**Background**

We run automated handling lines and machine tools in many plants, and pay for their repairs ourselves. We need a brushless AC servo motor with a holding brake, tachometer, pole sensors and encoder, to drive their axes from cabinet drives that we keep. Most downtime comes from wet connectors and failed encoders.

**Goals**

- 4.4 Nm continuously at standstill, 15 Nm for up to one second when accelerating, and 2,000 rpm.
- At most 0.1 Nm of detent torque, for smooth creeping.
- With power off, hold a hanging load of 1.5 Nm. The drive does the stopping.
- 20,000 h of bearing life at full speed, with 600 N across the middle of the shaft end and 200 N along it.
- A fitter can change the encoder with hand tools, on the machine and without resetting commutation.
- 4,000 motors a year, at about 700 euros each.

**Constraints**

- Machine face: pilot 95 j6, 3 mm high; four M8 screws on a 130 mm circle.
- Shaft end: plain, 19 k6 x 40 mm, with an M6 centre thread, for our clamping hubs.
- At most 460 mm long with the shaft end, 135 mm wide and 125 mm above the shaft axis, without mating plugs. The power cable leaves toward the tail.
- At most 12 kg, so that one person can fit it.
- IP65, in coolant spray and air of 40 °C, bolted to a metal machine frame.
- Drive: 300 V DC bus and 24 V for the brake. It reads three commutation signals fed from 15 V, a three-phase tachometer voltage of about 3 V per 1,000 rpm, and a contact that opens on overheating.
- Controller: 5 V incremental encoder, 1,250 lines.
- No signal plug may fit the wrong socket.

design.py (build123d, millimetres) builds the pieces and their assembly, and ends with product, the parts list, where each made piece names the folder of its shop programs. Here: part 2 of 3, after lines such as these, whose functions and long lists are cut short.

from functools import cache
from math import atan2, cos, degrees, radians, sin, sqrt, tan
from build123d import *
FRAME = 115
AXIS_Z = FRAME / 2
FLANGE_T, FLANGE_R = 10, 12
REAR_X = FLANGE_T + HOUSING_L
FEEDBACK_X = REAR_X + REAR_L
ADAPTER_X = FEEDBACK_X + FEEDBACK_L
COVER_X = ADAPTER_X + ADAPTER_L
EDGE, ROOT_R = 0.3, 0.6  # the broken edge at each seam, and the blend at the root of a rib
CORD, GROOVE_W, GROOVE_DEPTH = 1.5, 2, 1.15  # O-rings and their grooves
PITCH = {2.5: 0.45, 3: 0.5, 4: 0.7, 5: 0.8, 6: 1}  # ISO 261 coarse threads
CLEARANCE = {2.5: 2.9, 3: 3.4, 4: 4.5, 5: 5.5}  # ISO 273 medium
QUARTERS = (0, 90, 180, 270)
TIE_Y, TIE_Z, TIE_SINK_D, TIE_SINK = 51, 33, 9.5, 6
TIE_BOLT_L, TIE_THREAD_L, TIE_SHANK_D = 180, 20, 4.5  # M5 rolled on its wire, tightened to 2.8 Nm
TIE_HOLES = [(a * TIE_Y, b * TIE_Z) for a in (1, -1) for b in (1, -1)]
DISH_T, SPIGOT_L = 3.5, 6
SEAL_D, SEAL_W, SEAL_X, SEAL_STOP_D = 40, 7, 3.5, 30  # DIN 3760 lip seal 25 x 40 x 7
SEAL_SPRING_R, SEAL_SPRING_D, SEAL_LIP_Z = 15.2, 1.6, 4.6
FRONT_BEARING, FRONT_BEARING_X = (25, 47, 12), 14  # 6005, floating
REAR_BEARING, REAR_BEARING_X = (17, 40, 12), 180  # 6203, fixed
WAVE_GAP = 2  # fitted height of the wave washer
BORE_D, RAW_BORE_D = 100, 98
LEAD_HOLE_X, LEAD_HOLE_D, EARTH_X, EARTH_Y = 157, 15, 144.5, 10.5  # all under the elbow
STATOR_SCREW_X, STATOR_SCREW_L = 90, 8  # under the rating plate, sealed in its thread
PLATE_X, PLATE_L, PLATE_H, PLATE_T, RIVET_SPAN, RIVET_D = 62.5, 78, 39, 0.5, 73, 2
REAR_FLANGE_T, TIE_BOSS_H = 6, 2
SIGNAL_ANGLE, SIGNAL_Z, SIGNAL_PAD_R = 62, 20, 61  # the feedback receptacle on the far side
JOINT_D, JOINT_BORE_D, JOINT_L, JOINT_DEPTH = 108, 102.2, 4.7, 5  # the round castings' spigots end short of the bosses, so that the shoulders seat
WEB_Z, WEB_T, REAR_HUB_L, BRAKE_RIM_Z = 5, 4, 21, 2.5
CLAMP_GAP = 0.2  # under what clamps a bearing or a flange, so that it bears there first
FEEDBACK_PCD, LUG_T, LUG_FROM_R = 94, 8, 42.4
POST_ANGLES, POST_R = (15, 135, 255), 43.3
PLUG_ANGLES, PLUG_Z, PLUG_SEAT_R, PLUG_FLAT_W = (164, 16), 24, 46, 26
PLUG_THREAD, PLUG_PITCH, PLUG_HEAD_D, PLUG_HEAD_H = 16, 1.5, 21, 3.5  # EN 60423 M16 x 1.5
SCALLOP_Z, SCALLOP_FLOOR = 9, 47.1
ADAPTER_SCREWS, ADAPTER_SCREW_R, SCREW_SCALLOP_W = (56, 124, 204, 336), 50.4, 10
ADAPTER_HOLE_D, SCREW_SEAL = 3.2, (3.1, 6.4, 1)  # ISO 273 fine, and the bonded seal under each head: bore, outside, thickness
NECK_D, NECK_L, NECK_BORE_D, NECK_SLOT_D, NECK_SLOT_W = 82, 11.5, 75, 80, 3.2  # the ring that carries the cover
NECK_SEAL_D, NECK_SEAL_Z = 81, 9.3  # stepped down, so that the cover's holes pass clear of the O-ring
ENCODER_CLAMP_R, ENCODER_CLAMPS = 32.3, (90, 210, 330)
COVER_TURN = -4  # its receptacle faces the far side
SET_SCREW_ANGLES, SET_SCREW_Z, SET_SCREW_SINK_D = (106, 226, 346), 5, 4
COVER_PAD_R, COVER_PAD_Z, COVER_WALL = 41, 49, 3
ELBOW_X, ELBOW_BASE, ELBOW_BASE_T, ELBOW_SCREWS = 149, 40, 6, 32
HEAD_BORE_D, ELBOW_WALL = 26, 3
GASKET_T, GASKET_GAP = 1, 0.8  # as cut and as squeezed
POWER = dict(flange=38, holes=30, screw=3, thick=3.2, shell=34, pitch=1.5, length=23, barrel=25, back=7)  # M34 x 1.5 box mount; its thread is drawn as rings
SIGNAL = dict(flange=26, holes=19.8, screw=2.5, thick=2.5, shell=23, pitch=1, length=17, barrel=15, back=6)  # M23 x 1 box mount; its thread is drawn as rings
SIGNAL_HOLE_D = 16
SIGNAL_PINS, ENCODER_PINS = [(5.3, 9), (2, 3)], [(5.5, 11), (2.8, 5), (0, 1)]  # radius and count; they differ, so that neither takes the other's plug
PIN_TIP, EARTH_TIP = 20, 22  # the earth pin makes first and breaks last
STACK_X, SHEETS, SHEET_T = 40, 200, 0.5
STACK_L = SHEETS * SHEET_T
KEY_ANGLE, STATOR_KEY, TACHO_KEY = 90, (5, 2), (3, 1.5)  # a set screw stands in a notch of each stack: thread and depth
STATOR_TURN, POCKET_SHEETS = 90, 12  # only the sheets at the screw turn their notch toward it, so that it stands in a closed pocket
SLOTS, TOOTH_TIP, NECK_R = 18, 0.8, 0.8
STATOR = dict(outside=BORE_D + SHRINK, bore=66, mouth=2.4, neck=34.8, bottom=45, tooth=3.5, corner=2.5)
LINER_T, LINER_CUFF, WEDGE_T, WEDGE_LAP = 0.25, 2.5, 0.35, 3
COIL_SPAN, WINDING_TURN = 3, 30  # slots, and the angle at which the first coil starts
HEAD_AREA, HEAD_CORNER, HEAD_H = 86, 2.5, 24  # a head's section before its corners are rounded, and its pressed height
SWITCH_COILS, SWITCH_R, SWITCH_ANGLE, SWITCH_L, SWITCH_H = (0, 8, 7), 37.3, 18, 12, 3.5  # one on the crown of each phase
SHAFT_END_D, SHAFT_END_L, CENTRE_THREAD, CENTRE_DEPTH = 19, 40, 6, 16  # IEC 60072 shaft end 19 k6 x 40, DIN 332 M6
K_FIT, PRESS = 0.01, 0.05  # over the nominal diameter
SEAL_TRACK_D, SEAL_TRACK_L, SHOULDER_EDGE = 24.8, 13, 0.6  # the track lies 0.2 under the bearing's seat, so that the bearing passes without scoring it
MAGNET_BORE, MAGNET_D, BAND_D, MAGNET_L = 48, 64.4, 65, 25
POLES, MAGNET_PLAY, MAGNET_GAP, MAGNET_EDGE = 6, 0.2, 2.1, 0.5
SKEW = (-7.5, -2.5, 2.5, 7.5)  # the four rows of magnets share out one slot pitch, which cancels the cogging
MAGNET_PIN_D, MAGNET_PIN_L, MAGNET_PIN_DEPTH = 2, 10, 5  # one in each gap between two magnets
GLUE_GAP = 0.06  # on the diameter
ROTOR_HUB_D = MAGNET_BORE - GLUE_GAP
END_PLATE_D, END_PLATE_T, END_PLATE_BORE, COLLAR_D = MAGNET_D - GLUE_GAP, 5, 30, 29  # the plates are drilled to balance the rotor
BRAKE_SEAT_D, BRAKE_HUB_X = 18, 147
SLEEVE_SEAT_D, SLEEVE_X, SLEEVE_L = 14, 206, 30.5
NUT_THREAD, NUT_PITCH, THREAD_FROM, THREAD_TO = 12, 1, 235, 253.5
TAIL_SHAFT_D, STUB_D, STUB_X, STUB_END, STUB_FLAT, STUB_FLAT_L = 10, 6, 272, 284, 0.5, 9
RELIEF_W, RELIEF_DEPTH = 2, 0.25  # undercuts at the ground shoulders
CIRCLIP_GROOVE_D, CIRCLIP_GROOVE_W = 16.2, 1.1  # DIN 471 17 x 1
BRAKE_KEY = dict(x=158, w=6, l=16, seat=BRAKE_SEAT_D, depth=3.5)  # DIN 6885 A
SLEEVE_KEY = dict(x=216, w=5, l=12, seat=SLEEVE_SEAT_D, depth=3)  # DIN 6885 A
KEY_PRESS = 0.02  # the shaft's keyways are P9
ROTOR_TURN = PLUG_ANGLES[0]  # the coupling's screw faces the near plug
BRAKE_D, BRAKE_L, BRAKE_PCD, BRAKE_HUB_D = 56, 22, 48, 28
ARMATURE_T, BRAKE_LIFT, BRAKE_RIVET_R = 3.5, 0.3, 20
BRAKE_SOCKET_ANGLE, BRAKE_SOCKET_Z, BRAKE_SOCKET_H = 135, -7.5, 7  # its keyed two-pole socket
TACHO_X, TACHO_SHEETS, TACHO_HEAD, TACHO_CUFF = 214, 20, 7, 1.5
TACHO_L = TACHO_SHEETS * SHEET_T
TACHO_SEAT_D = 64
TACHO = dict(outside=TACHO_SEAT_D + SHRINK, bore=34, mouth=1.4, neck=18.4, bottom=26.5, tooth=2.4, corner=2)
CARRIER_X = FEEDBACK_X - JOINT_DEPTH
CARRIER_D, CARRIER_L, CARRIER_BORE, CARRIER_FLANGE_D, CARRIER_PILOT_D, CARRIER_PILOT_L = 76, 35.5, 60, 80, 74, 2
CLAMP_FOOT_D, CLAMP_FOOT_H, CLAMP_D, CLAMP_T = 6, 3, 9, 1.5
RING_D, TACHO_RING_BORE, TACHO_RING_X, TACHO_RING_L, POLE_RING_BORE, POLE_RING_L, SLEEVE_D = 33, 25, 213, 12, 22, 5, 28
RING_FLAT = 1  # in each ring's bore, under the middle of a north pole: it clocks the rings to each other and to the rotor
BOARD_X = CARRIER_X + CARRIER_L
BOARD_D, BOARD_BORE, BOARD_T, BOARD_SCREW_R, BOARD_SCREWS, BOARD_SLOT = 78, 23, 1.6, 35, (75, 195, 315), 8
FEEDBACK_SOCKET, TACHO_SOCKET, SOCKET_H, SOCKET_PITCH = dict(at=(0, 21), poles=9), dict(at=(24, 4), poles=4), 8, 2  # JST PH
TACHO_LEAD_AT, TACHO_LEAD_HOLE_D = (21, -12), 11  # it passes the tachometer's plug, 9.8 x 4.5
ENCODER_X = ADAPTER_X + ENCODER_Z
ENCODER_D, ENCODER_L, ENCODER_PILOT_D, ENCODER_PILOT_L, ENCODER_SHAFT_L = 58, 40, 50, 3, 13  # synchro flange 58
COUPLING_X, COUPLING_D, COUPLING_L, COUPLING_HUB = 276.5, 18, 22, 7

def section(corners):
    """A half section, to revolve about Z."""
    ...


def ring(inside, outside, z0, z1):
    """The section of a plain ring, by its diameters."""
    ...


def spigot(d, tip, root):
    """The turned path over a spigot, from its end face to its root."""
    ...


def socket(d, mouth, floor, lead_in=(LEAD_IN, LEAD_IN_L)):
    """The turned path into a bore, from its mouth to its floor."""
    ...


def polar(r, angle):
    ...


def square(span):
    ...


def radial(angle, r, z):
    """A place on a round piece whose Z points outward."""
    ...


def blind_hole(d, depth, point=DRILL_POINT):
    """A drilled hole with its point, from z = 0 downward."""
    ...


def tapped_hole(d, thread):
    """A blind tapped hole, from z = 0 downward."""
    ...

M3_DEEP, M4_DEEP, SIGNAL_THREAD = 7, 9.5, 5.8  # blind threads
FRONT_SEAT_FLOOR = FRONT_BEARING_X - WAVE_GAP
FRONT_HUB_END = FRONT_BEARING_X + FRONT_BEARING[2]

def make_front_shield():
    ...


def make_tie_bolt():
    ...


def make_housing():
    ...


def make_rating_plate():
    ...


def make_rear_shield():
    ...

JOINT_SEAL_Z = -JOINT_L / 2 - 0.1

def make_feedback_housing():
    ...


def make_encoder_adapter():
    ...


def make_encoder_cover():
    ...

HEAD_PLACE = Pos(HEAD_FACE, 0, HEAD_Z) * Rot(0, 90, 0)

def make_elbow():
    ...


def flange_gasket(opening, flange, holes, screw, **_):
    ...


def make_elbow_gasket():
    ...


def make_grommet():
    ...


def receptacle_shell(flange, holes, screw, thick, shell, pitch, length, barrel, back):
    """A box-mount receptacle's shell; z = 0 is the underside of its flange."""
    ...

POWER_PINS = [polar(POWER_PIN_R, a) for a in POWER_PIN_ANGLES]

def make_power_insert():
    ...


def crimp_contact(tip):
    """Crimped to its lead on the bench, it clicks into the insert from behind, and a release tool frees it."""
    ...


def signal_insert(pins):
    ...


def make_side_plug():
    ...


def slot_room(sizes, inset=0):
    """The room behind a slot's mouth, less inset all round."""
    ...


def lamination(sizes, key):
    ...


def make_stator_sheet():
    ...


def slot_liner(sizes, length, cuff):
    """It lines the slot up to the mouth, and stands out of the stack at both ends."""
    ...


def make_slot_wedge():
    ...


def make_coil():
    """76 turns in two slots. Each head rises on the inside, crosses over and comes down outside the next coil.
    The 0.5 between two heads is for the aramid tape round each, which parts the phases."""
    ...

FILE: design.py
def make_thermal_switch():
    with BuildPart() as switch:
        with BuildSketch():
            RectangleRounded(6, SWITCH_L, 2.5)
        extrude(amount=SWITCH_H)
        fillet(switch.edges().group_by(Axis.Z)[-1], 1)
    return switch.part


# ================================================================ Rotor

def steps(*rows):
    """The turned path over rising steps (diameter, from, to, chamfer), from the end of the shaft inward."""
    return [p for d, a, b, c in rows for p in dict.fromkeys([(d / 2 - c, a), (d / 2, a + (c if b > a else -c)), (d / 2, b)])]


STACK_END = STACK_X + STACK_L
JOURNAL_FROM = REAR_BEARING_X - 0.5
SHAFT_END, SEAL_TRACK, FRONT_JOURNAL = (SHAFT_END_D + K_FIT, -SHAFT_END_L, 0), (SEAL_TRACK_D, 0, SEAL_TRACK_L), (FRONT_BEARING[0] + K_FIT, SEAL_TRACK_L, FRONT_HUB_END)
PLATE_SEATS = [(END_PLATE_BORE + PRESS, STACK_X - END_PLATE_T - 1, STACK_X), (END_PLATE_BORE + PRESS, BRAKE_HUB_X, STACK_END)]
ROTOR_HUB, REAR_JOURNAL = (ROTOR_HUB_D, STACK_X, STACK_END), (REAR_BEARING[0] + K_FIT, SLEEVE_X, JOURNAL_FROM)
GROUND = [SHAFT_END, SEAL_TRACK, FRONT_JOURNAL, *PLATE_SEATS, ROTOR_HUB, REAR_JOURNAL]
FRONT_STEPS = [(*SHAFT_END, 1), (*SEAL_TRACK, SHOULDER_EDGE), (*FRONT_JOURNAL, 0), (COLLAR_D, FRONT_HUB_END, PLATE_SEATS[0][1], 0.5), (*PLATE_SEATS[0], 0.5)]
REAR_STEPS = [(STUB_D - 0.01, STUB_END, STUB_X, 0.4), (TAIL_SHAFT_D, STUB_X, THREAD_TO, 0.5), (NUT_THREAD, THREAD_TO, THREAD_FROM - RELIEF_W, 0.8),
              (SLEEVE_SEAT_D - 0.02, THREAD_FROM - RELIEF_W, SLEEVE_X, 0.5), (*REAR_JOURNAL, 0.4), (BRAKE_SEAT_D - 0.01, JOURNAL_FROM, BRAKE_HUB_X, 0.3),
              (*PLATE_SEATS[1], 0.5)]
CIRCLIP_X = REAR_BEARING_X + REAR_BEARING[2]
UNDERCUTS = [(SHAFT_END_D - 2 * RELIEF_DEPTH, -RELIEF_W, 0), (FRONT_BEARING[0] - 2 * RELIEF_DEPTH, FRONT_HUB_END - RELIEF_W, FRONT_HUB_END),
             (REAR_BEARING[0] - 2 * RELIEF_DEPTH, JOURNAL_FROM, JOURNAL_FROM + RELIEF_W), (NUT_THREAD - 1.6 * NUT_PITCH, THREAD_FROM - RELIEF_W, THREAD_FROM),
             (CIRCLIP_GROOVE_D, CIRCLIP_X, CIRCLIP_X + CIRCLIP_GROOVE_W)]
CENTRE_SINK_D, TAIL_CENTRE_D = 8, 2.5  # 60 degree centres, the tail's
MAGNET_SPOTS = [(STATOR_TURN + skew + pole * 360 / POLES, STACK_X + (row + 0.5) * MAGNET_L) for row, skew in enumerate(SKEW) for pole in range(POLES)]
PIN_SPOTS = [(angle + 180 / POLES, z) for angle, z in MAGNET_SPOTS]


def make_shaft():
    """A pulley or pinion seats on the shoulder at z = 0. Both keyways and the coupling's flat face +X."""
    with BuildPart() as shaft:
        revolve(section([(0, -SHAFT_END_L), *steps(*FRONT_STEPS, (*ROTOR_HUB, 0)), *reversed(steps(*REAR_STEPS)), (0, STUB_END)]), Axis.Z)
        with Locations(*[radial(angle, ROTOR_HUB_D / 2, z) for angle, z in PIN_SPOTS]):
            add(blind_hole(MAGNET_PIN_D, MAGNET_PIN_DEPTH, point=118), mode=Mode.SUBTRACT)
        for d, z0, z1 in UNDERCUTS:
            revolve(ring(d, d + 5, z0, z1), Axis.Z, mode=Mode.SUBTRACT)
        with Locations(Pos(0, 0, -SHAFT_END_L) * Rot(180, 0, 0)):
            add(tapped_hole(CENTRE_THREAD, CENTRE_DEPTH), mode=Mode.SUBTRACT)
        for d, z, way in ((CENTRE_SINK_D, -SHAFT_END_L, 1), (TAIL_CENTRE_D, STUB_END, -1)):
            revolve(section([(0, z), (d / 2, z), (0, z + way * d / 2 / tan(radians(30)))]), Axis.Z, mode=Mode.SUBTRACT)
        for key in (BRAKE_KEY, SLEEVE_KEY):
            with BuildSketch(Plane.YZ.offset(key["seat"] / 2 - key["depth"])):
                with Locations((0, key["x"])):
                    SlotOverall(key["l"], key["w"] - KEY_PRESS, rotation=90)
            extrude(amount=key["w"], mode=Mode.SUBTRACT)
        with Locations((STUB_D / 2 - STUB_FLAT, 0, STUB_END - STUB_FLAT_L)):
            Box(2, STUB_D, STUB_FLAT_L, align=(Align.MIN, Align.CENTER, Align.MIN), mode=Mode.SUBTRACT)
    return shaft.part


def make_rotor_magnet():
    """An arc on the +X side, whose flanks lie parallel to its neighbours'."""
    apex = Vector(MAGNET_GAP / 2 / sin(radians(180 / POLES)), 0)
    with BuildPart() as magnet:
        with BuildSketch() as arc:
            Circle(MAGNET_D / 2)
            Circle(MAGNET_BORE / 2, mode=Mode.SUBTRACT)
            Polygon(apex, *[apex + Vector(polar(MAGNET_D, side * 180 / POLES)) for side in (-1, 1)], align=None, mode=Mode.INTERSECT)
            chamfer(arc.vertices().group_by(Axis.X)[-1], MAGNET_EDGE)
        extrude(amount=(MAGNET_L - MAGNET_PLAY) / 2, both=True)
    return magnet.part


def make_magnet_pin():
    """ISO 8745 2 x 10; the grooved half lies below z = 0."""
    r, grooves = MAGNET_PIN_D / 2, MAGNET_PIN_D + 0.04
    with BuildPart() as pin:
        revolve(section([*shank(grooves, MAGNET_PIN_DEPTH), (r, 0.5), (r, MAGNET_PIN_L - MAGNET_PIN_DEPTH, 0.4), (0, MAGNET_PIN_L - MAGNET_PIN_DEPTH)]), Axis.Z)
    return pin.part


def chamfered_ring(inside, outside, length, c):
    a, b = inside / 2, outside / 2
    return [(a + c, 0), (b - c, 0), (b, c), (b, length - c), (b - c, length), (a + c, length), (a, length - c), (a, c)]


END_PLATE_EDGE = 0.5


def make_end_plate():
    with BuildPart() as plate:
        revolve(section(chamfered_ring(END_PLATE_BORE, END_PLATE_D, END_PLATE_T, END_PLATE_EDGE)), Axis.Z)
    return plate.part


def plain_ring(inside, outside, length):
    with BuildPart() as body:
        revolve(ring(inside, outside, 0, length), Axis.Z)
    return body.part


def parallel_key(w, l, **_):
    with BuildPart() as key:
        with BuildSketch():
            SlotOverall(l, w)
        extrude(amount=w)
    return key.part


def bearing_rings(bore, outside, width):
    """Inner ring, and outer ring with its shields and the row of balls."""
    split_d, race = bore + 0.32 * (outside - bore), outside / 2 - 0.12 * (outside - bore)
    row, ball = (bore + outside) / 4, 0.15 * (outside - bore)
    with BuildPart() as inner:
        revolve(section(chamfered_ring(bore, split_d, width, 0.5)), Axis.Z)
        with Locations((0, 0, width / 2)):
            Torus(row, ball + 0.03, mode=Mode.SUBTRACT)
    with BuildPart() as outer:
        revolve(section([(split_d / 2 + 0.2, 0.4), (race, 0.4), (race, 0), (outside / 2 - 0.5, 0), (outside / 2, 0.5), (outside / 2, width - 0.5),
                         (outside / 2 - 0.5, width), (race, width), (race, width - 0.4), (split_d / 2 + 0.2, width - 0.4)]), Axis.Z)
        with Locations((0, 0, width / 2)):
            Torus(row, ball)
    return inner.part, outer.part


def make_wave_washer():
    """3.8 high when free and 130 N as fitted; it is drawn 0.15 into each face that it presses on."""
    thick, r, width, waves, cuts = 0.46, 21.3, 3.8, 4, 8
    rise = (WAVE_GAP + 0.3 - thick) / 2
    with BuildPart() as wave:
        for k in range(cuts + 1):
            with BuildSketch(Plane.XZ.rotated((0, 0, 180 / waves * k / cuts))):
                with Locations((r, WAVE_GAP / 2 + rise * cos(radians(180 * k / cuts)))):
                    Rectangle(width, thick)
        loft()
        mirror(about=Plane.XZ)
    with BuildPart() as washer:
        with PolarLocations(0, waves):
            add(wave.part)
    return washer.part


def make_seal_spring():
    with BuildPart() as spring:
        with Locations((0, 0, SEAL_LIP_Z)):
            Torus(SEAL_SPRING_R, SEAL_SPRING_D / 2)
    return spring.part


def make_shaft_seal():
    """z = 0 is its closed back, which faces the bearing and by which the shaft enters; lip and spring face the oil or coolant outside."""
    a, b = SEAL_TRACK_D / 2, SEAL_D / 2
    with BuildPart() as seal:
        revolve(section([(a + 0.6, 0), (b, 0, 0.5), (b, SEAL_W), (b - 1.8, SEAL_W), (b - 1.8, 1.8, 0.6), (a + 2.2, 1.8, 0.6), (a + 2.6, 5.8), (a + 0.8, 5.8),
                         (a - 0.2, SEAL_LIP_Z), (a + 0.9, 2)]), Axis.Z)
        add(make_seal_spring(), mode=Mode.SUBTRACT)
    return seal.part


def make_circlip():
    with BuildPart() as clip:
        with BuildSketch():
            with Locations((-0.4, 0)):
                Circle(10)
            with Locations((10.2, 2.6), (10.2, -2.6)):
                Circle(1.9)
                Circle(0.85, mode=Mode.SUBTRACT)
            Circle(CIRCLIP_GROOVE_D / 2, mode=Mode.SUBTRACT)
            Rectangle(14, 1.6, align=(Align.MIN, Align.CENTER), mode=Mode.SUBTRACT)
        extrude(amount=1)
    return clip.part


# ================================================================ Brake: z = 0 is the face that seats in the rear shield

BRAKE_THREAD = 12
BRAKE_HUB_FACE = -BRAKE_L - ARMATURE_T - BRAKE_LIFT


def make_brake_body():
    r, bore = BRAKE_D / 2, BRAKE_HUB_D / 2 + 0.5
    with BuildPart() as body:
        revolve(section([(bore, -0.6), (17, -0.6), (17, 0), (r - 0.5, 0), (r, -0.5), (r, -BRAKE_L), (r - 3, -BRAKE_L), (r - 3, 1 - BRAKE_L),
                         (bore + 4, 1 - BRAKE_L), (bore + 4, -BRAKE_L), (bore, -BRAKE_L)]), Axis.Z)
        with PolarLocations(BRAKE_PCD / 2, 4):
            add(tapped_hole(4, BRAKE_THREAD), mode=Mode.SUBTRACT)
        with Locations(radial(BRAKE_SOCKET_ANGLE, r + BRAKE_SOCKET_H, BRAKE_SOCKET_Z)):  # the socket with its plug, and the rib that keys it
            Box(6, 6, BRAKE_SOCKET_H + 1, align=(Align.CENTER, Align.CENTER, Align.MAX))
            Box(1.5, 4, BRAKE_SOCKET_H + 1, align=(Align.CENTER, Align.MIN, Align.MAX))
    return body.part


def make_brake_hub():
    front, a, b = BRAKE_HUB_X - REAR_BEARING_X, BRAKE_SEAT_D / 2, BRAKE_HUB_D / 2
    with BuildPart() as hub:
        revolve(section([(a + 0.5, front), (b, front), (b, BRAKE_HUB_FACE - 3.5), (25, BRAKE_HUB_FACE - 3.5), (25, BRAKE_HUB_FACE), (b, BRAKE_HUB_FACE),
                         (b, -3), (11.5, -3), (11.5, 0), (a, 0), (a, front + 0.5)]), Axis.Z)
        with BuildSketch(Plane.XY.offset(BRAKE_HUB_FACE)):  # the rivets of the armature's spring
            with PolarLocations(BRAKE_RIVET_R, 3, 60):
                Circle(2)
        extrude(amount=ARMATURE_T - 0.5)
        with Locations((0, 0, front)):
            Box(a + 2.8, BRAKE_KEY["w"], 22, align=(Align.MIN, Align.CENTER, Align.MIN), mode=Mode.SUBTRACT)
    return hub.part


def make_brake_armature():
    with BuildPart() as armature:
        revolve(ring(BRAKE_HUB_D + 0.1, BRAKE_D, -BRAKE_L - ARMATURE_T, -BRAKE_L), Axis.Z)
        with PolarLocations(BRAKE_RIVET_R, 3, 60):
            Hole(2.05)
    return armature.part


# ================================================================ Tachometer and pole sensors

def make_tacho_sheet():
    return lamination(TACHO, TACHO_KEY)


def make_tacho_winding():
    """Its heads stand off the stack, beyond the liners' cuffs."""
    inside, outside, neck = TACHO["bore"] / 2 + 0.6, TACHO["bottom"] + 1.5, TACHO_CUFF + 0.2
    with BuildPart() as winding:
        with BuildSketch(Plane.XY.offset(-neck)):
            with PolarLocations(0, SLOTS):
                add(slot_room(TACHO, LINER_T))
        extrude(amount=TACHO_L + 2 * neck)
        for z0, z1 in ((-TACHO_HEAD, -neck), (TACHO_L + neck, TACHO_L + TACHO_HEAD)):
            low, high = (2.5, 0.3) if z0 < 0 else (0.3, 2.5)
            revolve(section([(inside, z0, low), (outside, z0, low), (outside, z1, high), (inside, z1, high)]), Axis.Z)
    return winding.part


CARRIER_STEP = TACHO_X - CARRIER_X
TACHO_SCREW_Z = CARRIER_STEP + TACHO_L / 2
CARRIER_PILOT = [(CARRIER_BORE / 2 - 1, -CARRIER_PILOT_L), *spigot(CARRIER_PILOT_D, -CARRIER_PILOT_L, 0), (CARRIER_FLANGE_D / 2, 0)]
CARRIER_OUTSIDE = [(CARRIER_D / 2 - EDGE, CARRIER_L), (CARRIER_D / 2, CARRIER_L - EDGE), (CARRIER_D / 2, CLAMP_FOOT_H), (CARRIER_FLANGE_D / 2, CLAMP_FOOT_H)]
CARRIER_INSIDE = [*socket(TACHO_SEAT_D, CARRIER_L, CARRIER_STEP), (CARRIER_BORE / 2, CARRIER_STEP), (CARRIER_BORE / 2, -CARRIER_PILOT_L)]


def make_tacho_carrier():
    with BuildPart() as carrier:
        revolve(section([*CARRIER_PILOT[1:], *reversed(CARRIER_OUTSIDE), *CARRIER_INSIDE]), Axis.Z)
        with Locations(*[(*polar(BOARD_SCREW_R, a), CARRIER_L) for a in BOARD_SCREWS]):
            add(tapped_hole(3, M3_DEEP + 0.5), mode=Mode.SUBTRACT)
        with Locations(radial(KEY_ANGLE, CARRIER_D / 2, TACHO_SCREW_Z)):
            add(blind_hole(TACHO_KEY[0], 8), mode=Mode.SUBTRACT)
    return carrier.part


SLEEVE_STEPS = [(POLE_RING_BORE - GLUE_GAP, SLEEVE_L, SLEEVE_L - POLE_RING_L, EDGE), (TACHO_RING_BORE - GLUE_GAP, SLEEVE_L - POLE_RING_L, TACHO_RING_X - SLEEVE_X, EDGE),
                (SLEEVE_D, TACHO_RING_X - SLEEVE_X, 0, EDGE)]
SLEEVE_KEYWAY = SLEEVE_SEAT_D / 2 + 2.3  # DIN 6885
SLEEVE_FLATS = [(d / 2 - RING_FLAT, z) for d, _, z, _ in SLEEVE_STEPS[:2]]  # opposite the keyway: height over the axis, and where each starts


def make_tacho_sleeve():
    r = SLEEVE_SEAT_D / 2
    with BuildPart() as sleeve:
        revolve(section([*steps(*SLEEVE_STEPS), (r + 0.5, 0), (r, 0.5), (r, SLEEVE_L - 0.5), (r + 0.5, SLEEVE_L)]), Axis.Z)
        Box(SLEEVE_KEYWAY, SLEEVE_KEY["w"], SLEEVE_L, align=(Align.MIN, Align.CENTER, Align.MIN), mode=Mode.SUBTRACT)
        with Locations(*[(-flat, 0, z) for flat, z in SLEEVE_FLATS]):
            Box(SLEEVE_D, SLEEVE_D, SLEEVE_L, align=(Align.MAX, Align.CENTER, Align.MIN), mode=Mode.SUBTRACT)
    return sleeve.part


def magnet_ring(bore, length):
    with BuildPart() as magnet:
        revolve(section(chamfered_ring(bore, RING_D, length, 0.4)), Axis.Z)
        with BuildSketch():
            Circle(bore / 2 + 1)
            split(bisect_by=Plane.YZ.offset(RING_FLAT - bore / 2), keep=Keep.BOTTOM)
        extrude(amount=length)
    return magnet.part


def make_sensor_board():
    with BuildPart() as board:
        with BuildSketch():
            Circle(BOARD_D / 2)
            Circle(BOARD_BORE / 2, mode=Mode.SUBTRACT)
            with Locations(TACHO_LEAD_AT):
                Circle(TACHO_LEAD_HOLE_D / 2, mode=Mode.SUBTRACT)
            with Locations(*[Rot(0, 0, a) * Pos(BOARD_SCREW_R, 0) for a in BOARD_SCREWS]):
                SlotOverall(BOARD_SLOT, CLEARANCE[3], rotation=90, mode=Mode.SUBTRACT)
        extrude(amount=BOARD_T)
    return board.part


def board_socket(poles, **_):
    """A JST PH header with its keyed plug in it."""
    with BuildPart() as header:
        Box(SOCKET_PITCH * poles + 1.9, 4.5, SOCKET_H - 2, align=(Align.CENTER, Align.CENTER, Align.MIN))
        Box(SOCKET_PITCH * poles + 1, 3.4, SOCKET_H, align=(Align.CENTER, Align.CENTER, Align.MIN))
        with Locations((0, 0, SOCKET_H)):
            Box(SOCKET_PITCH * poles + 1.8, 4.5, 1.5, align=(Align.CENTER, Align.CENTER, Align.MAX))
        with Locations((0, 2.25, SOCKET_H - 2)):
            Box(SOCKET_PITCH * poles - 3, 1, 8, mode=Mode.SUBTRACT)
    return header.part


def make_servo_clamp():
    """It goes in with its flat toward the flange. After half a turn its lip grips, and it stands on its heel."""
    with BuildPart() as clamp:
        revolve(section([(1.6, 0), (CLAMP_FOOT_D / 2, 0), (CLAMP_FOOT_D / 2, CLAMP_FOOT_H), (CLAMP_D / 2, CLAMP_FOOT_H),
                         (CLAMP_D / 2, CLAMP_FOOT_H + CLAMP_T), (1.6, CLAMP_FOOT_H + CLAMP_T)]), Axis.Z)
        split(bisect_by=Plane.YZ.offset(CLAMP_FOOT_D / 2 + 0.1), keep=Keep.BOTTOM)
        with Locations((CLAMP_FOOT_D / 2 - 1.2, 0)):
            Box(CLAMP_D, CLAMP_D, CLAMP_GAP, align=(Align.MAX, Align.CENTER, Align.MIN), mode=Mode.SUBTRACT)
    return clamp.part


# ================================================================ Encoder: z = 0 is its flange face

def make_encoder_body():
    r, pilot = ENCODER_D / 2, ENCODER_PILOT_D / 2
    with BuildPart() as body:
        revolve(section([(STUB_D / 2 + 0.05, -ENCODER_PILOT_L), (pilot - 0.4, -ENCODER_PILOT_L), (pilot, 0.4 - ENCODER_PILOT_L), (pilot, 0), (r, 0), (r, CLAMP_FOOT_H),
                         (pilot, CLAMP_FOOT_H), (pilot, CLAMP_FOOT_H + 5), (r, CLAMP_FOOT_H + 5), (r, ENCODER_L, 2), (0, ENCODER_L), (0, 20.1), (STUB_D / 2 + 0.05, 20.1)]), Axis.Z)
        with Locations((12, 0, ENCODER_L)):
            Box(10, 16, 8, align=(Align.CENTER, Align.CENTER, Align.MIN))  # keyed socket
    return body.part


def make_encoder_shaft():
    with BuildPart() as shaft:
        revolve(section([(0, -ENCODER_SHAFT_L), (STUB_D / 2 - 0.4, -ENCODER_SHAFT_L), (STUB_D / 2, 0.4 - ENCODER_SHAFT_L), (STUB_D / 2, 20), (0, 20)]), Axis.Z)
        with Locations((STUB_D / 2 - STUB_FLAT, 0, -ENCODER_SHAFT_L)):
            Box(2, STUB_D, STUB_FLAT_L, align=(Align.MIN, Align.CENTER, Align.MIN), mode=Mode.SUBTRACT)
    return shaft.part


COUPLING_SCREWS = (COUPLING_HUB / 2, COUPLING_L - COUPLING_HUB / 2)


def make_coupling():
    a, b, folds = STUB_D / 2, COUPLING_D / 2, 4
    fold = (COUPLING_L - 2 * COUPLING_HUB) / folds
    bellows = [(r, COUPLING_HUB + (k + f) * fold, 0.3) for k in range(folds) for r, f in ((b - 3, 0.25), (b - 0.5, 0.25), (b - 0.5, 0.75), (b - 3, 0.75))]
    with BuildPart() as coupling:
        revolve(section([(a + 0.4, 0), (b - 0.4, 0), (b, 0.4), (b, COUPLING_HUB), (b - 3, COUPLING_HUB), *bellows, (b - 3, COUPLING_L - COUPLING_HUB),
                         (b, COUPLING_L - COUPLING_HUB), (b, COUPLING_L - 0.4), (b - 0.4, COUPLING_L), (a + 0.4, COUPLING_L), (a, COUPLING_L - 0.4),
                         (a, COUPLING_L - COUPLING_HUB), (b - 3.6, COUPLING_L - COUPLING_HUB), (b - 3.6, COUPLING_HUB), (a, COUPLING_HUB), (a, 0.4)]), Axis.Z)
        with Locations(*[radial(0, b, z) for z in COUPLING_SCREWS]):
            add(blind_hole(3, b - 1), mode=Mode.SUBTRACT)
    return coupling.part


# ================================================================ Standard parts

def shank(d, length):
    return [(0, -length), (0.38 * d, -length), (d / 2, 0.12 * d - length), (d / 2, 0)]


def cap_screw(d, length):
    """ISO 4762."""
    head, key = {2.5: (4.5, 2), 3: (5.5, 2.5), 4: (7, 3), 5: (8.5, 4)}[d]
    with BuildPart() as screw:
        revolve(section([*shank(d, length), (head / 2, 0), (head / 2, 0.9 * d), (head / 2 - 0.08 * d, d), (0, d)]), Axis.Z)
        with BuildSketch(Plane.XY.offset(d)):
            RegularPolygon(key / 2, 6, major_radius=False)
        extrude(amount=-0.55 * d, mode=Mode.SUBTRACT)
    return screw.part


def pan_screw(d, length):
    """ISO 7045."""
    head, high = {3: (5.6, 2.4), 4: (8, 3.1)}[d]
    with BuildPart() as screw:
        revolve(section([*shank(d, length), (head / 2, 0), (head / 2, high, 0.55 * high), (0, high)]), Axis.Z)
        with BuildSketch(Plane.XY.offset(high)):
            Rectangle(d, 0.22 * d)
            Rectangle(0.22 * d, d)
        extrude(amount=-0.6 * high, mode=Mode.SUBTRACT)
    return screw.part


def set_screw(d, length):
    """ISO 4026."""
    with BuildPart() as screw:
        revolve(section([*shank(d, length), (0, 0)]), Axis.Z)
        with BuildSketch():
            RegularPolygon(d / 4, 6, major_radius=False)
        extrude(amount=-0.39 * length, mode=Mode.SUBTRACT)
    return screw.part


def make_sleeve_nut():
    """ISO 10511 M12 x 1, self-locking."""
    flats, hexagon, high = 18, 10.8, 14.4
    with BuildPart() as nut:
        with BuildSketch():
            RegularPolygon(flats / 2, 6, major_radius=False)
        extrude(amount=high)
        revolve(section([(NUT_THREAD / 2, 0), (flats / 2, 0), (10.5, 1.2), (10.5, hexagon - 1.2), (flats / 2, hexagon), (8.45, hexagon), (7.2, high),
                         (NUT_THREAD / 2, high)]), Axis.Z, mode=Mode.INTERSECT)
    return nut.part


def make_drive_rivet():
    """ISO 8746 2 x 5."""
    with BuildPart() as rivet:
        revolve(section([*shank(RIVET_D + 0.04, 5), (1.8, 0), (1.8, 1.3, 1.2), (0, 1.3)]), Axis.Z)
    return rivet.part


def o_ring(bore, cord=CORD):
    with BuildPart() as seal:
        Torus((bore + cord) / 2, cord / 2)
    return seal.part


LUG_SHEET, LUG_REACH, LUG_HEIGHT = 0.8, 9, 8


def make_earth_lug():
    with BuildPart() as lug:
        with BuildSketch():
            Circle(4)
            Rectangle(LUG_REACH, 3.4, align=(Align.MIN, Align.CENTER))
            Circle(4.3 / 2, mode=Mode.SUBTRACT)
        extrude(amount=LUG_SHEET)
        with Locations((LUG_REACH, 0)):
            Cylinder(1.8, LUG_HEIGHT, align=(Align.CENTER, Align.CENTER, Align.MIN))
    return lug.part


def make_toothed_washer():
    with BuildPart() as washer:
        with BuildSketch():
            Circle(4)
            Circle(4.3 / 2, mode=Mode.SUBTRACT)
            with PolarLocations(4, 8):
                Rectangle(1.8, 1, mode=Mode.SUBTRACT)
        extrude(amount=0.5)
    return washer.part


# ================================================================ Assembly

def on_axis(x, turn=0):
    """The place of a round piece at the station x."""
    return Plane((x, 0, AXIS_Z), x_dir=(0, 1, 0), z_dir=(1, 0, 0)).location * Rot(0, 0, turn)


def on_rotor(x, turn=0):
    return on_axis(x, ROTOR_TURN + turn)


def on_circle(x, r, angles):
    return [on_axis(x, a) * Pos(r, 0) for a in angles]


FLIP = Rot(180, 0, 0)
SQUEEZE = Pos(0, 0, (GASKET_GAP - GASKET_T) / 2)
ELBOW_SEAT = Pos(ELBOW_X, 0, FRAME)
ELBOW_PLACE = ELBOW_SEAT * Pos(0, 0, GASKET_GAP)
POWER_SEAT = ELBOW_PLACE * HEAD_PLACE
POWER_PLACE = POWER_SEAT * Pos(0, 0, GASKET_GAP)
SIGNAL_SEATS = [on_axis(REAR_X) * radial(SIGNAL_ANGLE, SIGNAL_PAD_R, SIGNAL_Z), on_axis(COVER_X, COVER_TURN) * radial(0, COVER_PAD_R, COVER_PAD_Z)]
SIGNAL_PLACES = [seat * Pos(0, 0, GASKET_GAP) for seat in SIGNAL_SEATS]
PLUG_SEATS = [on_axis(ADAPTER_X) * radial(a, PLUG_SEAT_R, PLUG_Z) for a in PLUG_ANGLES]

PLATE_PLACE = Pos(PLATE_X, -FRAME / 2, AXIS_Z) * Rot(90, 0, 0)
EARTH_PLACE = Pos(EARTH_X, EARTH_Y, FRAME) * Rot(0, 0, 10)
COIL_ANGLES = [WINDING_TURN + k * 720 / SLOTS for k in range(SLOTS // 2)]
SLOT_ANGLES = [WINDING_TURN + k * 360 / SLOTS for k in range(SLOTS)]
SHEET_XS = [STACK_X + k * SHEET_T for k in range(SHEETS)]
SHEET_PLACES = [on_axis(x, STATOR_TURN + (0 if abs(x + SHEET_T / 2 - STATOR_SCREW_X) < POCKET_SHEETS * SHEET_T / 2 else 180)) for x in SHEET_XS]
SWITCH_PLACES = on_circle(STACK_END + HEAD_H, SWITCH_R, [COIL_ANGLES[k] + SWITCH_ANGLE for k in SWITCH_COILS])
SEAL_PLACE = on_axis(SEAL_X + SEAL_W) * FLIP
ADAPTER_SCREW_SEATS = on_circle(ADAPTER_X + SCALLOP_Z, ADAPTER_SCREW_R, ADAPTER_SCREWS)
CLAMP_PLACES = on_circle(CARRIER_X, POST_R, POST_ANGLES) + on_circle(ENCODER_X, ENCODER_CLAMP_R, ENCODER_CLAMPS)

if __name__ == "__main__":
    stator_sheet, tacho_sheet, wedge, coil, switch = make_stator_sheet(), make_tacho_sheet(), make_slot_wedge(), make_coil(), make_thermal_switch()
    liner, tacho_liner = slot_liner(STATOR, STACK_L, LINER_CUFF), slot_liner(TACHO, TACHO_L, TACHO_CUFF)
    magnet, magnet_pin, end_plate = make_rotor_magnet(), make_magnet_pin(), make_end_plate()
    clamp, plug, rivet = make_servo_clamp(), make_side_plug(), make_drive_rivet()
    front_inner, front_outer = bearing_rings(*FRONT_BEARING)
    rear_inner, rear_outer = bearing_rings(*REAR_BEARING)
    contact = crimp_contact(PIN_TIP)
    signal_gasket = flange_gasket(SIGNAL_HOLE_D, **SIGNAL)
    shield_ring, joint_ring, plug_ring, screw_seal = o_ring(97), o_ring(105), o_ring(16.5), plain_ring(*SCREW_SEAL)
    tie_bolt, brake_screw, feedback_screw, adapter_screw = make_tie_bolt(), cap_screw(4, 25), cap_screw(4, 16), cap_screw(3, 20)
    clamp_screw, board_screw, elbow_screw, power_screw, signal_screw = cap_screw(3, 10), cap_screw(3, 8), cap_screw(3, 12), pan_screw(3, 10), cap_screw(2.5, 8)
    cover_screw, coupling_screw = set_screw(3, 4), set_screw(3, 6)
    assembly = Compound(children=[
        on_axis(FLANGE_T) * make_housing(),  # Housing-1
        on_axis(0) * make_front_shield(),  # Front shield-1
        on_axis(REAR_X) * make_rear_shield(),  # Rear shield-1
        on_axis(FEEDBACK_X) * make_feedback_housing(),  # Feedback housing-1
        on_axis(ADAPTER_X) * make_encoder_adapter(),  # Encoder adapter-1
        on_axis(COVER_X, COVER_TURN) * make_encoder_cover(),  # Encoder cover-1
        ELBOW_PLACE * make_elbow(),  # Elbow-1
        ELBOW_SEAT * SQUEEZE * make_elbow_gasket(),  # Elbow gasket-1
        PLATE_PLACE * make_rating_plate(),  # Rating plate-1
        *[PLATE_PLACE * Pos(side * RIVET_SPAN / 2, 0, PLATE_T) * rivet for side in (-1, 1)],  # Drive rivet
        *[place * stator_sheet for place in SHEET_PLACES],  # Stator sheet
        *[on_axis(STACK_X, a) * liner for a in SLOT_ANGLES],  # Slot liner
        *[on_axis(STACK_X, a) * wedge for a in SLOT_ANGLES],  # Slot wedge
        *[on_axis(STACK_X + STACK_L / 2, a) * coil for a in COIL_ANGLES],  # Stator coil
        *[place * switch for place in SWITCH_PLACES],  # Thermal switch
        on_axis(0, STATOR_TURN) * radial(KEY_ANGLE, BORE_D / 2 - STATOR_KEY[1] + STATOR_SCREW_L, STATOR_SCREW_X) * set_screw(STATOR_KEY[0], STATOR_SCREW_L),  # Stator screw-1
        Pos(LEAD_HOLE_X, 0, FRAME) * make_grommet(),  # Grommet-1
        on_rotor(0) * make_shaft(),  # Shaft-1
        *[on_rotor(x, angle) * magnet for angle, x in MAGNET_SPOTS],  # Rotor magnet
        *[on_rotor(0) * radial(angle, ROTOR_HUB_D / 2, x) * magnet_pin for angle, x in PIN_SPOTS],  # Magnet pin
        *[on_rotor(x) * end_plate for x in (STACK_X - END_PLATE_T, STACK_END)],  # End plate
        on_rotor(STACK_X - END_PLATE_T + 1) * plain_ring(MAGNET_D, BAND_D, STACK_L + 2 * END_PLATE_T - 2),  # Rotor band-1
        on_rotor(FRONT_BEARING_X) * front_inner,  # Front bearing inner ring-1
        on_axis(FRONT_BEARING_X) * front_outer,  # Front bearing outer ring-1
        on_rotor(REAR_BEARING_X) * rear_inner,  # Rear bearing inner ring-1
        on_axis(REAR_BEARING_X) * rear_outer,  # Rear bearing outer ring-1
        on_axis(FRONT_SEAT_FLOOR) * make_wave_washer(),  # Wave washer-1
        SEAL_PLACE * make_shaft_seal(),  # Shaft seal-1
        SEAL_PLACE * make_seal_spring(),  # Seal spring-1
        on_rotor(CIRCLIP_X) * make_circlip(),  # Circlip-1
        on_rotor(0) * radial(0, BRAKE_SEAT_D / 2 - BRAKE_KEY["depth"], BRAKE_KEY["x"]) * parallel_key(**BRAKE_KEY),  # Brake key-1
        on_axis(REAR_BEARING_X) * make_brake_body(),  # Brake body-1
        on_rotor(REAR_BEARING_X) * make_brake_hub(),  # Brake hub-1
        on_rotor(REAR_BEARING_X) * make_brake_armature(),  # Brake armature-1
        on_rotor(0) * radial(0, SLEEVE_SEAT_D / 2 - SLEEVE_KEY["depth"], SLEEVE_KEY["x"]) * parallel_key(**SLEEVE_KEY),  # Sleeve key-1
        on_rotor(SLEEVE_X) * make_tacho_sleeve(),  # Tacho sleeve-1
        on_rotor(TACHO_RING_X) * magnet_ring(TACHO_RING_BORE, TACHO_RING_L),  # Tacho magnet ring-1
        on_rotor(SLEEVE_X + SLEEVE_L - POLE_RING_L) * magnet_ring(POLE_RING_BORE, POLE_RING_L),  # Pole magnet ring-1
        on_rotor(SLEEVE_X + SLEEVE_L) * make_sleeve_nut(),  # Sleeve nut-1
        on_axis(CARRIER_X) * make_tacho_carrier(),  # Tacho carrier-1
        *[on_axis(TACHO_X + k * SHEET_T) * tacho_sheet for k in range(TACHO_SHEETS)],  # Tacho sheet
        *[on_axis(TACHO_X, k * 360 / SLOTS) * tacho_liner for k in range(SLOTS)],  # Tacho liner
        on_axis(TACHO_X) * make_tacho_winding(),  # Tacho winding-1
        on_axis(CARRIER_X) * radial(KEY_ANGLE, TACHO_SEAT_D / 2 - TACHO_KEY[1] + 6, TACHO_SCREW_Z) * set_screw(TACHO_KEY[0], 6),  # Tacho screw-1
        on_axis(BOARD_X) * make_sensor_board(),  # Sensor board-1
        on_axis(BOARD_X + BOARD_T) * Pos(FEEDBACK_SOCKET["at"]) * board_socket(**FEEDBACK_SOCKET),  # Feedback socket-1
        on_axis(BOARD_X + BOARD_T) * Pos(TACHO_SOCKET["at"]) * board_socket(**TACHO_SOCKET),  # Tacho socket-1
        on_axis(ENCODER_X, COVER_TURN) * make_encoder_body(),  # Encoder body-1
        on_rotor(ENCODER_X) * make_encoder_shaft(),  # Encoder shaft-1
        on_rotor(COUPLING_X) * make_coupling(),  # Coupling-1
        *[on_rotor(COUPLING_X) * radial(0, STUB_D / 2 - STUB_FLAT + 6, z) * coupling_screw for z in COUPLING_SCREWS],  # Coupling screw
        *[place * clamp for place in CLAMP_PLACES],  # Servo clamp
        *[place * Pos(0, 0, CLAMP_FOOT_H + CLAMP_T) * clamp_screw for place in CLAMP_PLACES],  # Clamp screw
        *[place * board_screw for place in on_circle(BOARD_X + BOARD_T, BOARD_SCREW_R, BOARD_SCREWS)],  # Board screw
        *[on_axis(TIE_SINK) * Pos(y, z) * FLIP * tie_bolt for y, z in TIE_HOLES],  # Tie bolt
        *[place * brake_screw for place in on_circle(REAR_X + REAR_HUB_L, BRAKE_PCD / 2, QUARTERS)],  # Brake screw
        *[place * feedback_screw for place in on_circle(FEEDBACK_X - JOINT_L + LUG_T, FEEDBACK_PCD / 2, QUARTERS)],  # Feedback screw
        *[seat * Pos(0, 0, SCREW_SEAL[2]) * adapter_screw for seat in ADAPTER_SCREW_SEATS],  # Adapter screw
        *[on_axis(COVER_X, COVER_TURN) * radial(a, NECK_SLOT_D / 2 + 4, SET_SCREW_Z) * cover_screw for a in SET_SCREW_ANGLES],  # Cover screw
        *[on_axis(x) * shield_ring for x in (FLANGE_T + SPIGOT_L / 2, REAR_X - SPIGOT_L / 2)],  # Shield O-ring
        *[on_axis(x + JOINT_SEAL_Z) * joint_ring for x in (FEEDBACK_X, ADAPTER_X)],  # Joint O-ring
        on_axis(COVER_X + NECK_SEAL_Z) * o_ring(78),  # Cover O-ring-1
        *[seat * screw_seal for seat in ADAPTER_SCREW_SEATS],  # Screw seal
        *[seat * Rot(0, 0, -45) * plug for seat in PLUG_SEATS],  # Side plug
        *[seat * Pos(0, 0, GROOVE_DEPTH / 2) * plug_ring for seat in PLUG_SEATS],  # Plug O-ring
        *[ELBOW_PLACE * Pos(x, y, ELBOW_BASE_T) * elbow_screw for x, y in square(ELBOW_SCREWS)],  # Elbow screw
        POWER_SEAT * SQUEEZE * flange_gasket(HEAD_BORE_D, **POWER),  # Power gasket-1
        POWER_PLACE * receptacle_shell(**POWER),  # Power receptacle-1
        POWER_PLACE * make_power_insert(),  # Power insert-1
        *[POWER_PLACE * Pos(x, y) * contact for x, y in POWER_PINS],  # Power contact
        POWER_PLACE * crimp_contact(EARTH_TIP),  # Earth contact-1
        *[POWER_PLACE * Pos(x, y, POWER["thick"]) * power_screw for x, y in square(POWER["holes"])],  # Power screw
        *[seat * SQUEEZE * signal_gasket for seat in SIGNAL_SEATS],  # Signal gasket
        SIGNAL_PLACES[0] * receptacle_shell(**SIGNAL),  # Signal receptacle-1
        SIGNAL_PLACES[0] * signal_insert(SIGNAL_PINS),  # Signal insert-1
        SIGNAL_PLACES[1] * receptacle_shell(**SIGNAL),  # Encoder receptacle-1
        SIGNAL_PLACES[1] * signal_insert(ENCODER_PINS),  # Encoder insert-1
        *[place * Pos(x, y, SIGNAL["thick"]) * signal_screw for place in SIGNAL_PLACES for x, y in square(SIGNAL["holes"])],  # Signal screw
        EARTH_PLACE * make_toothed_washer(),  # Toothed washer-1
        EARTH_PLACE * Pos(0, 0, 0.5) * make_earth_lug(),  # Earth lug-1
        EARTH_PLACE * Pos(0, 0, 0.5 + LUG_SHEET) * pan_screw(4, 8),  # Earth screw-1
    ])

    def copies(name, count):
        return [f"{name}-{k + 1}" for k in range(count)]

    def made(name, material, finish, **more):
        return {name: {"folder": name.lower().replace(" ", "_"), "material": material, "finish": finish, **more}}

    def female(d, start, end, pitch=None):
        return {"male": False, "d": d, "pitch": pitch or PITCH[d], "from": list(start), "to": list(end)}

    BLACK, CAST = "#38353a paint", "aluminium A380"
    BRAKE = "permanent-magnet holding brake 3 Nm, 24 V 14 W, with keyed plug"  # as the maker rates it: it parks a hanging load of 2 Nm at most
    ENCODER = "incremental encoder, synchro flange 58, 1250 lines, 5 V 0.5 W"
    POWER_UNIT = "power receptacle, box mount, 8 crimp contacts with leading earth, 23 A 500 V"
    SIGNAL_UNIT, ENCODER_UNIT = "signal receptacle M23, box mount, 12 poles", "signal receptacle M23, box mount, 17 poles"
    SHAFT_SEAL = "radial shaft seal DIN 3760 A 25 x 40 x 7"
    PIECES = {
        **made("Housing", "aluminium 6063-T6", BLACK),
        **made("Front shield", CAST, "aluminium"),  # bright in front, with its rim painted black like the housing
        **made("Rear shield", CAST, BLACK, threads=[female(5, (y, z, 0), (y, z, REAR_FLANGE_T + TIE_BOSS_H)) for y, z in TIE_HOLES]),
        **made("Tie bolt", "bolt steel 23MnB4", "blackened steel", threads=[{**female(5, (0, 0, -TIE_BOLT_L), (0, 0, TIE_THREAD_L - TIE_BOLT_L)), "male": True}]),
        **made("Feedback housing", CAST, BLACK),
        **made("Encoder adapter", CAST, BLACK),
        **made("Encoder cover", CAST, BLACK),
        **made("Elbow", CAST, BLACK),
        **made("Elbow gasket", "rubber NBR", "black rubber"),
        **made("Rating plate", "aluminium 5052-H32", "#57545b paint"),
        **made("Stator sheet", "electrical steel M400-50A", "steel"),  # EN 10106, each sheet insulated by a phosphate film
        **made("Tacho sheet", "electrical steel M400-50A", "steel"),  # EN 10106, each sheet insulated by a phosphate film
        **made("Shaft", "steel C45", "steel"),
        **made("End plate", "aluminium 6061-T6", "aluminium"),
        **made("Tacho sleeve", "free-cutting steel 11SMnPb30", "zinc steel"),
        **made("Tacho carrier", "aluminium 6061-T6", "aluminium"),
        **made("Sensor board", "FR4", "green"),
        "Stator coil": {"bought": "enamelled copper wire 0.9, class F, wound as a stator coil of 76 turns, its heads taped", "material": "copper", "finish": "copper", "grams": 146},
        "Tacho winding": {"bought": "enamelled copper wire 0.35, wound as a three-phase tachometer winding, nine coils of 112 turns", "material": "copper", "finish": "copper", "grams": 68},
        "Slot liner": {"bought": "slot liner, aramid-polyester laminate 0.25", "material": "PET", "finish": "#efe6c8 plastic", "grams": 1.1},
        "Slot wedge": {"bought": "slot closure, formed channel of aramid-polyester laminate 0.35", "material": "PET", "finish": "#b9a36a plastic", "grams": 0.6},
        "Tacho liner": {"bought": "slot liner, aramid-polyester laminate 0.25, 13 long", "material": "PET", "finish": "#efe6c8 plastic", "grams": 0.1},
        "Thermal switch": {"bought": "bimetal winding thermostat 145 C, opening, 2 A", "finish": "white plastic", "grams": 2},
        "Rotor magnet": {"bought": "ferrite rotor magnet arc 64.4 x 48 x 24.8, ground, Br 0.42 T, HcJ 320 kA/m", "material": "ferrite", "finish": "#3c3c40 plastic", "grams": 27},
        "Magnet pin": {"bought": "grooved pin ISO 8745 2 x 10, non-magnetic", "material": "stainless steel 303", "finish": "stainless steel", "grams": 0.25},
        "Rotor band": {"bought": "glass-fibre banding tape with epoxy, wound", "material": "glass fibre", "finish": "#c8b274 plastic", "grams": 13},
        "Tacho magnet ring": {"bought": "six-pole ring magnet 33 x 25 x 12, D-bore, radially magnetised with 20 degrees of skew", "material": "ferrite", "finish": "#3c3c40 plastic", "grams": 21},
        "Pole magnet ring": {"bought": "six-pole bonded ring magnet 33 x 22 x 5, D-bore, axially magnetised, north face marked", "material": "ferrite", "finish": "#77777c plastic", "grams": 9},
        "Front bearing inner ring": {"bought": "BEARING 6005"},
        "Front bearing outer ring": {"bought": "BEARING 6005"},
        "Rear bearing inner ring": {"bought": "BEARING 6203"},
        "Rear bearing outer ring": {"bought": "BEARING 6203"},
        "Wave washer": {"bought": "bearing preload wave spring washer 46.4 x 38.8 x 0.46, free height 3.8", "material": "spring steel", "finish": "blackened steel", "flexible": True, "grams": 2},
        "Shaft seal": {"bought": SHAFT_SEAL, "material": "rubber NBR", "finish": "black rubber", "grams": 6},
        "Seal spring": {"bought": SHAFT_SEAL, "material": "stainless spring steel 301", "finish": "stainless steel", "grams": 0.7},
        "Circlip": {"bought": "circlip DIN 471 17 x 1", "material": "spring steel", "finish": "blackened steel", "flexible": True, "grams": 1},
        "Brake key": {"bought": "parallel key DIN 6885 A 6 x 6 x 16", "material": "steel C45", "finish": "steel", "grams": 4},
        "Sleeve key": {"bought": "parallel key DIN 6885 A 5 x 5 x 12", "material": "steel C45", "finish": "steel", "grams": 2},
        "Brake body": {"bought": BRAKE, "material": "steel", "finish": "zinc steel", "grams": 250,
                       "threads": [female(4, (*polar(BRAKE_PCD / 2, a), 0), (*polar(BRAKE_PCD / 2, a), -BRAKE_THREAD)) for a in QUARTERS]},
        "Brake hub": {"bought": BRAKE, "material": "steel", "finish": "blackened steel", "grams": 110},
        "Brake armature": {"bought": BRAKE, "material": "steel", "finish": "steel", "grams": 50},
        "Encoder body": {"bought": ENCODER, "material": "aluminium", "finish": "aluminium", "grams": 220},
        "Encoder shaft": {"bought": ENCODER, "material": "stainless steel 303", "finish": "stainless steel", "grams": 7},
        "Coupling": {"bought": "bellows coupling 18 x 22, bores 6", "material": "stainless steel 304", "finish": "stainless steel", "grams": 14,
                     "threads": [female(3, (COUPLING_D / 2, 0, z), (STUB_D / 2, 0, z)) for z in COUPLING_SCREWS]},
        "Feedback socket": {"bought": "JST PH header with plug, 9 poles", "material": "PA6", "finish": "white plastic", "grams": 1},
        "Tacho socket": {"bought": "JST PH header with plug, 4 poles", "material": "PA6", "finish": "white plastic", "grams": 0.5},
        "Servo clamp": {"bought": "synchro-flange fixing clamp 9 for M3", "material": "stainless steel 303", "finish": "stainless steel", "grams": 1},
        "Side plug": {"bought": "slotted screw plug M16 x 1.5", "material": "PA6-GF30", "finish": "#38353a plastic", "grams": 3,
                      "threads": [{"male": True, "d": PLUG_THREAD, "pitch": PLUG_PITCH, "from": [0, 0, 0], "to": [0, 0, -6]}]},
        "Power receptacle": {"bought": POWER_UNIT, "material": "aluminium", "finish": "#a8998a metal", "grams": 32},
        "Power insert": {"bought": POWER_UNIT, "material": "PBT-GF30 V0", "finish": "black plastic", "grams": 9},
        "Power contact": {"bought": POWER_UNIT, "material": "brass C360", "finish": "silver", "grams": 1},
        "Earth contact": {"bought": POWER_UNIT, "material": "brass C360", "finish": "silver", "grams": 1.1},
        "Signal receptacle": {"bought": SIGNAL_UNIT, "material": "brass C360", "finish": "nickel", "grams": 26},
        "Signal insert": {"bought": SIGNAL_UNIT, "material": "PBT-GF30 V0", "finish": "#4c4a3a plastic", "grams": 5},
        "Encoder receptacle": {"bought": ENCODER_UNIT, "material": "brass C360", "finish": "nickel", "grams": 26},
        "Encoder insert": {"bought": ENCODER_UNIT, "material": "PBT-GF30 V0", "finish": "#4c4a3a plastic", "grams": 6},
        # The receptacles' gaskets are squeezed by a fifth with their screws at 0.9 Nm (power) and 0.4 Nm (signal)
        "Power gasket": {"bought": "receptacle flange gasket 38 x 1", "material": "rubber NBR", "finish": "black rubber", "grams": 1},
        "Signal gasket": {"bought": "receptacle flange gasket 26 x 1", "material": "rubber NBR", "finish": "black rubber", "grams": 0.5},
        "Grommet": {"bought": "cable grommet for a 15 hole, bore 12", "material": "silicone", "finish": "black rubber", "grams": 1},
        "Earth lug": {"bought": "ring terminal M4, angled, 1.5 mm2", "material": "copper", "finish": "tin", "grams": 1},
        "Toothed washer": {"bought": "toothed washer DIN 6797 A 4.3", "material": "spring steel", "finish": "zinc steel", "grams": 0.1},
        "Drive rivet": {"bought": "round-head grooved pin ISO 8746 2 x 5, knurled drive rivet", "material": "steel", "finish": "nickel", "grams": 0.2},
        "Shield O-ring": {"bought": "ORING 97x1.5"},
        "Joint O-ring": {"bought": "ORING 105x1.5"},
        "Cover O-ring": {"bought": "ORING 78x1.5"},
        "Screw seal": {"bought": "bonded seal washer 3.1 x 6.4 x 1, steel with an NBR lip, captive on M3", "material": "steel", "finish": "blackened steel", "grams": 0.2},
        "Plug O-ring": {"bought": "ORING 16.5x1.5"},
        "Sleeve nut": {"bought": "ISO10511 M12x1"},
        # Thread locker holds the tie bolts and every screw but the earth screw; the joins leave it out
        "Stator screw": {"bought": "ISO4026 M5x8"},
        "Tacho screw": {"bought": "ISO4026 M3x6"},
        "Brake screw": {"bought": "ISO4762 M4x25"},
        "Feedback screw": {"bought": "ISO4762 M4x16"},
        "Adapter screw": {"bought": "ISO4762 M3x20", "finish": "blackened steel"},
        "Clamp screw": {"bought": "ISO4762 M3x10"},
        "Board screw": {"bought": "ISO4762 M3x8"},
        "Cover screw": {"bought": "ISO4026 M3x4", "finish": "blackened steel"},
        "Coupling screw": {"bought": "ISO4026 M3x6"},
        "Elbow screw": {"bought": "ISO4762 M3x12", "finish": "blackened steel"},
        "Power screw": {"bought": "ISO7045 M3x10", "finish": "blackened steel"},
        "Signal screw": {"bought": "ISO4762 M2.5x8", "finish": "blackened steel"},
        "Earth screw": {"bought": "ISO7045 M4x8"},
    }

    stack, tacho_stack = copies("Stator sheet", SHEETS), copies("Tacho sheet", TACHO_SHEETS)
    liners, wedges, coils, tacho_liners = copies("Slot liner", SLOTS), copies("Slot wedge", SLOTS), copies("Stator coil", SLOTS // 2), copies("Tacho liner", SLOTS)
    magnets, magnet_pins, switches = copies("Rotor magnet", len(MAGNET_SPOTS)), copies("Magnet pin", len(PIN_SPOTS)), copies("Thermal switch", len(SWITCH_COILS))
    coil_in = [coils[(k if k % 2 == 0 else k - COIL_SPAN) % SLOTS // 2] for k in range(SLOTS)]
    JOINS = [
        *[[sheet, "Housing-1", "press"] for sheet in stack],  # shrunk into the housing at 150 C; the epoxy on the seat cures as it cools
        *[[sheet, "Tacho carrier-1", "press"] for sheet in tacho_stack],  # shrunk in likewise
        *[[a, b, "glue"] for pile in (stack, tacho_stack) for a, b in zip(pile, pile[1:])],  # bonding varnish, baked under pressure
        *[[liner, stack[0], "glue"] for liner in liners],  # the impregnating resin holds each to every sheet
        *[[part, coil, "glue"] for parts in (liners, wedges) for part, coil in zip(parts, coil_in)],
        *[[switch, coils[k], "glue"] for switch, k in zip(switches, SWITCH_COILS)],
        *[[liner, part, "glue"] for liner in tacho_liners for part in (tacho_stack[0], "Tacho winding-1")],  # likewise to every sheet
        *[[pin, "Shaft-1", "press"] for pin in magnet_pins],
        *[[magnet, "Shaft-1", "glue"] for magnet in magnets],  # epoxy; they are magnetised once the band has cured
        *[["Rotor band-1", part, "glue"] for part in (*magnets, "End plate-1", "End plate-2")],
        *[[ring_, "Tacho sleeve-1", "glue"] for ring_ in ("Tacho magnet ring-1", "Pole magnet ring-1")],
        *[[part, "Shaft-1", "press"] for part in ("End plate-1", "End plate-2", "Front bearing inner ring-1", "Rear bearing inner ring-1", "Brake key-1", "Sleeve key-1")],
        ["Circlip-1", "Shaft-1", "snap"],  # opened with pliers and let into its groove
        ["Grommet-1", "Housing-1", "snap"],
        ["Shaft seal-1", "Front shield-1", "press"],
        *[[rivet, "Housing-1", "press"] for rivet in copies("Drive rivet", 2)],
        *[[header, "Sensor board-1", "solder"] for header in ("Feedback socket-1", "Tacho socket-1")],
    ]

    FRONT, REAR, UP, DOWN = [-1, 0, 0], [1, 0, 0], [0, 0, 1], [0, 0, -1]

    def put(names, way=None, travel=40):
        return {"put": [names] if isinstance(names, str) else names, **({"from": way, "travel": travel} if way else {})}

    def wound(name):
        return {"put": [name], "in_place": "wound"}

    def outward(angle):
        return [0, *polar(1, angle)]

    def signal_steps(k, name, angle):
        """The lead's crimped contacts come out through the hole and click into the insert first."""
        return [put(f"Signal gasket-{k + 1}", outward(angle), 20), put([f"{name} receptacle-1", f"{name} insert-1"], outward(angle), 30),
                put(copies("Signal screw", 8)[4 * k:4 * k + 4], outward(angle), 30)]

    ORDER = [
        put("Housing-1"),
        {"group": "stator", "steps": [
            put(stack[0]), *[put(sheet, REAR, 5) for sheet in stack[1:]],
            put(liners, REAR, 110), put(wedges, REAR, 110),
            *[wound(coil) for coil in coils],  # wound on a former, and drawn in through the slots' mouths in one stroke with the wedges
            put(switches, REAR, 10)]},
        put("@stator", REAR, 165), put("Stator screw-1", outward(KEY_ANGLE + STATOR_TURN), 20), put("Grommet-1", UP, 20),
        {"group": "rotor", "steps": [
            put("Shaft-1"), put("End plate-1", FRONT, 85),
            *[put(part, outward(ROTOR_TURN + angle), 20) for part, (angle, _) in zip(magnet_pins + magnets, PIN_SPOTS + MAGNET_SPOTS)],
            put("End plate-2", REAR, 150), wound("Rotor band-1"), put("Brake key-1", outward(ROTOR_TURN), 30),
            put(["Brake hub-1", "Brake armature-1", "Brake body-1"], REAR, 145),
            put(["Rear bearing inner ring-1", "Rear bearing outer ring-1"], REAR, 110), put("Circlip-1", REAR, 100),
            put(["Front bearing inner ring-1", "Front bearing outer ring-1"], FRONT, 75),
            {"group": "rear shield", "steps": [put("Rear shield-1"), put("Shield O-ring-2", FRONT, 10)]},
            put("@rear shield", REAR, 125), put(copies("Brake screw", 4), REAR, 45)]},
        put("@rotor", REAR, 220),  # the brake is plugged in 60 mm short of home, and its leads are drawn up through the grommet
        {"group": "front shield", "steps": [
            put("Front shield-1"), put(["Shaft seal-1", "Seal spring-1"], FRONT, 20), put("Wave washer-1", REAR, 25), put("Shield O-ring-1", REAR, 20)]},
        put("@front shield", FRONT, 75), put(copies("Tie bolt", 4), FRONT, 195),
        put("Toothed washer-1", UP, 20), put("Earth lug-1", UP, 20), put("Earth screw-1", UP, 20),
        put("Elbow gasket-1", UP, 20), put("Elbow-1", UP, 30), put(copies("Elbow screw", 4)[2:], UP, 60),
        *[{"put": [f"Elbow screw-{k + 1}"], "path": [[0, 0, 12.2], [0, side * 20, 0]]} for k, side in enumerate((1, -1))],  # under the barrel: a ball-end key, leant 10 degrees
        put("Power gasket-1", REAR, 20), put(["Power receptacle-1", "Power insert-1", "Earth contact-1", *copies("Power contact", len(POWER_PINS))], REAR, 30),
        put(copies("Power screw", 4), REAR, 35),
        put("Sleeve key-1", outward(ROTOR_TURN), 30),
        {"group": "tacho rotor", "steps": [put("Tacho sleeve-1"), put("Tacho magnet ring-1", REAR, 30), put("Pole magnet ring-1", REAR, 15)]},
        put("@tacho rotor", REAR, 85), put("Sleeve nut-1", REAR, 55),
        {"group": "tacho stator", "steps": [put(tacho_stack[0]), *[put(sheet, REAR, 5) for sheet in tacho_stack[1:]], put(tacho_liners, REAR, 20),
                                            wound("Tacho winding-1"),  # drawn in as well
                                            put("Tacho carrier-1", FRONT, 40), put("Tacho screw-1", outward(KEY_ANGLE), 15)]},
        put("@tacho stator", REAR, 90), put(copies("Servo clamp", 3), REAR, 45), put(copies("Clamp screw", 3), REAR, 50),
        {"group": "board", "steps": [put("Sensor board-1"), put(["Feedback socket-1", "Tacho socket-1"], REAR, 10)]},
        put("@board", REAR, 55), put(copies("Board screw", 3), REAR, 20), *signal_steps(0, "Signal", SIGNAL_ANGLE),
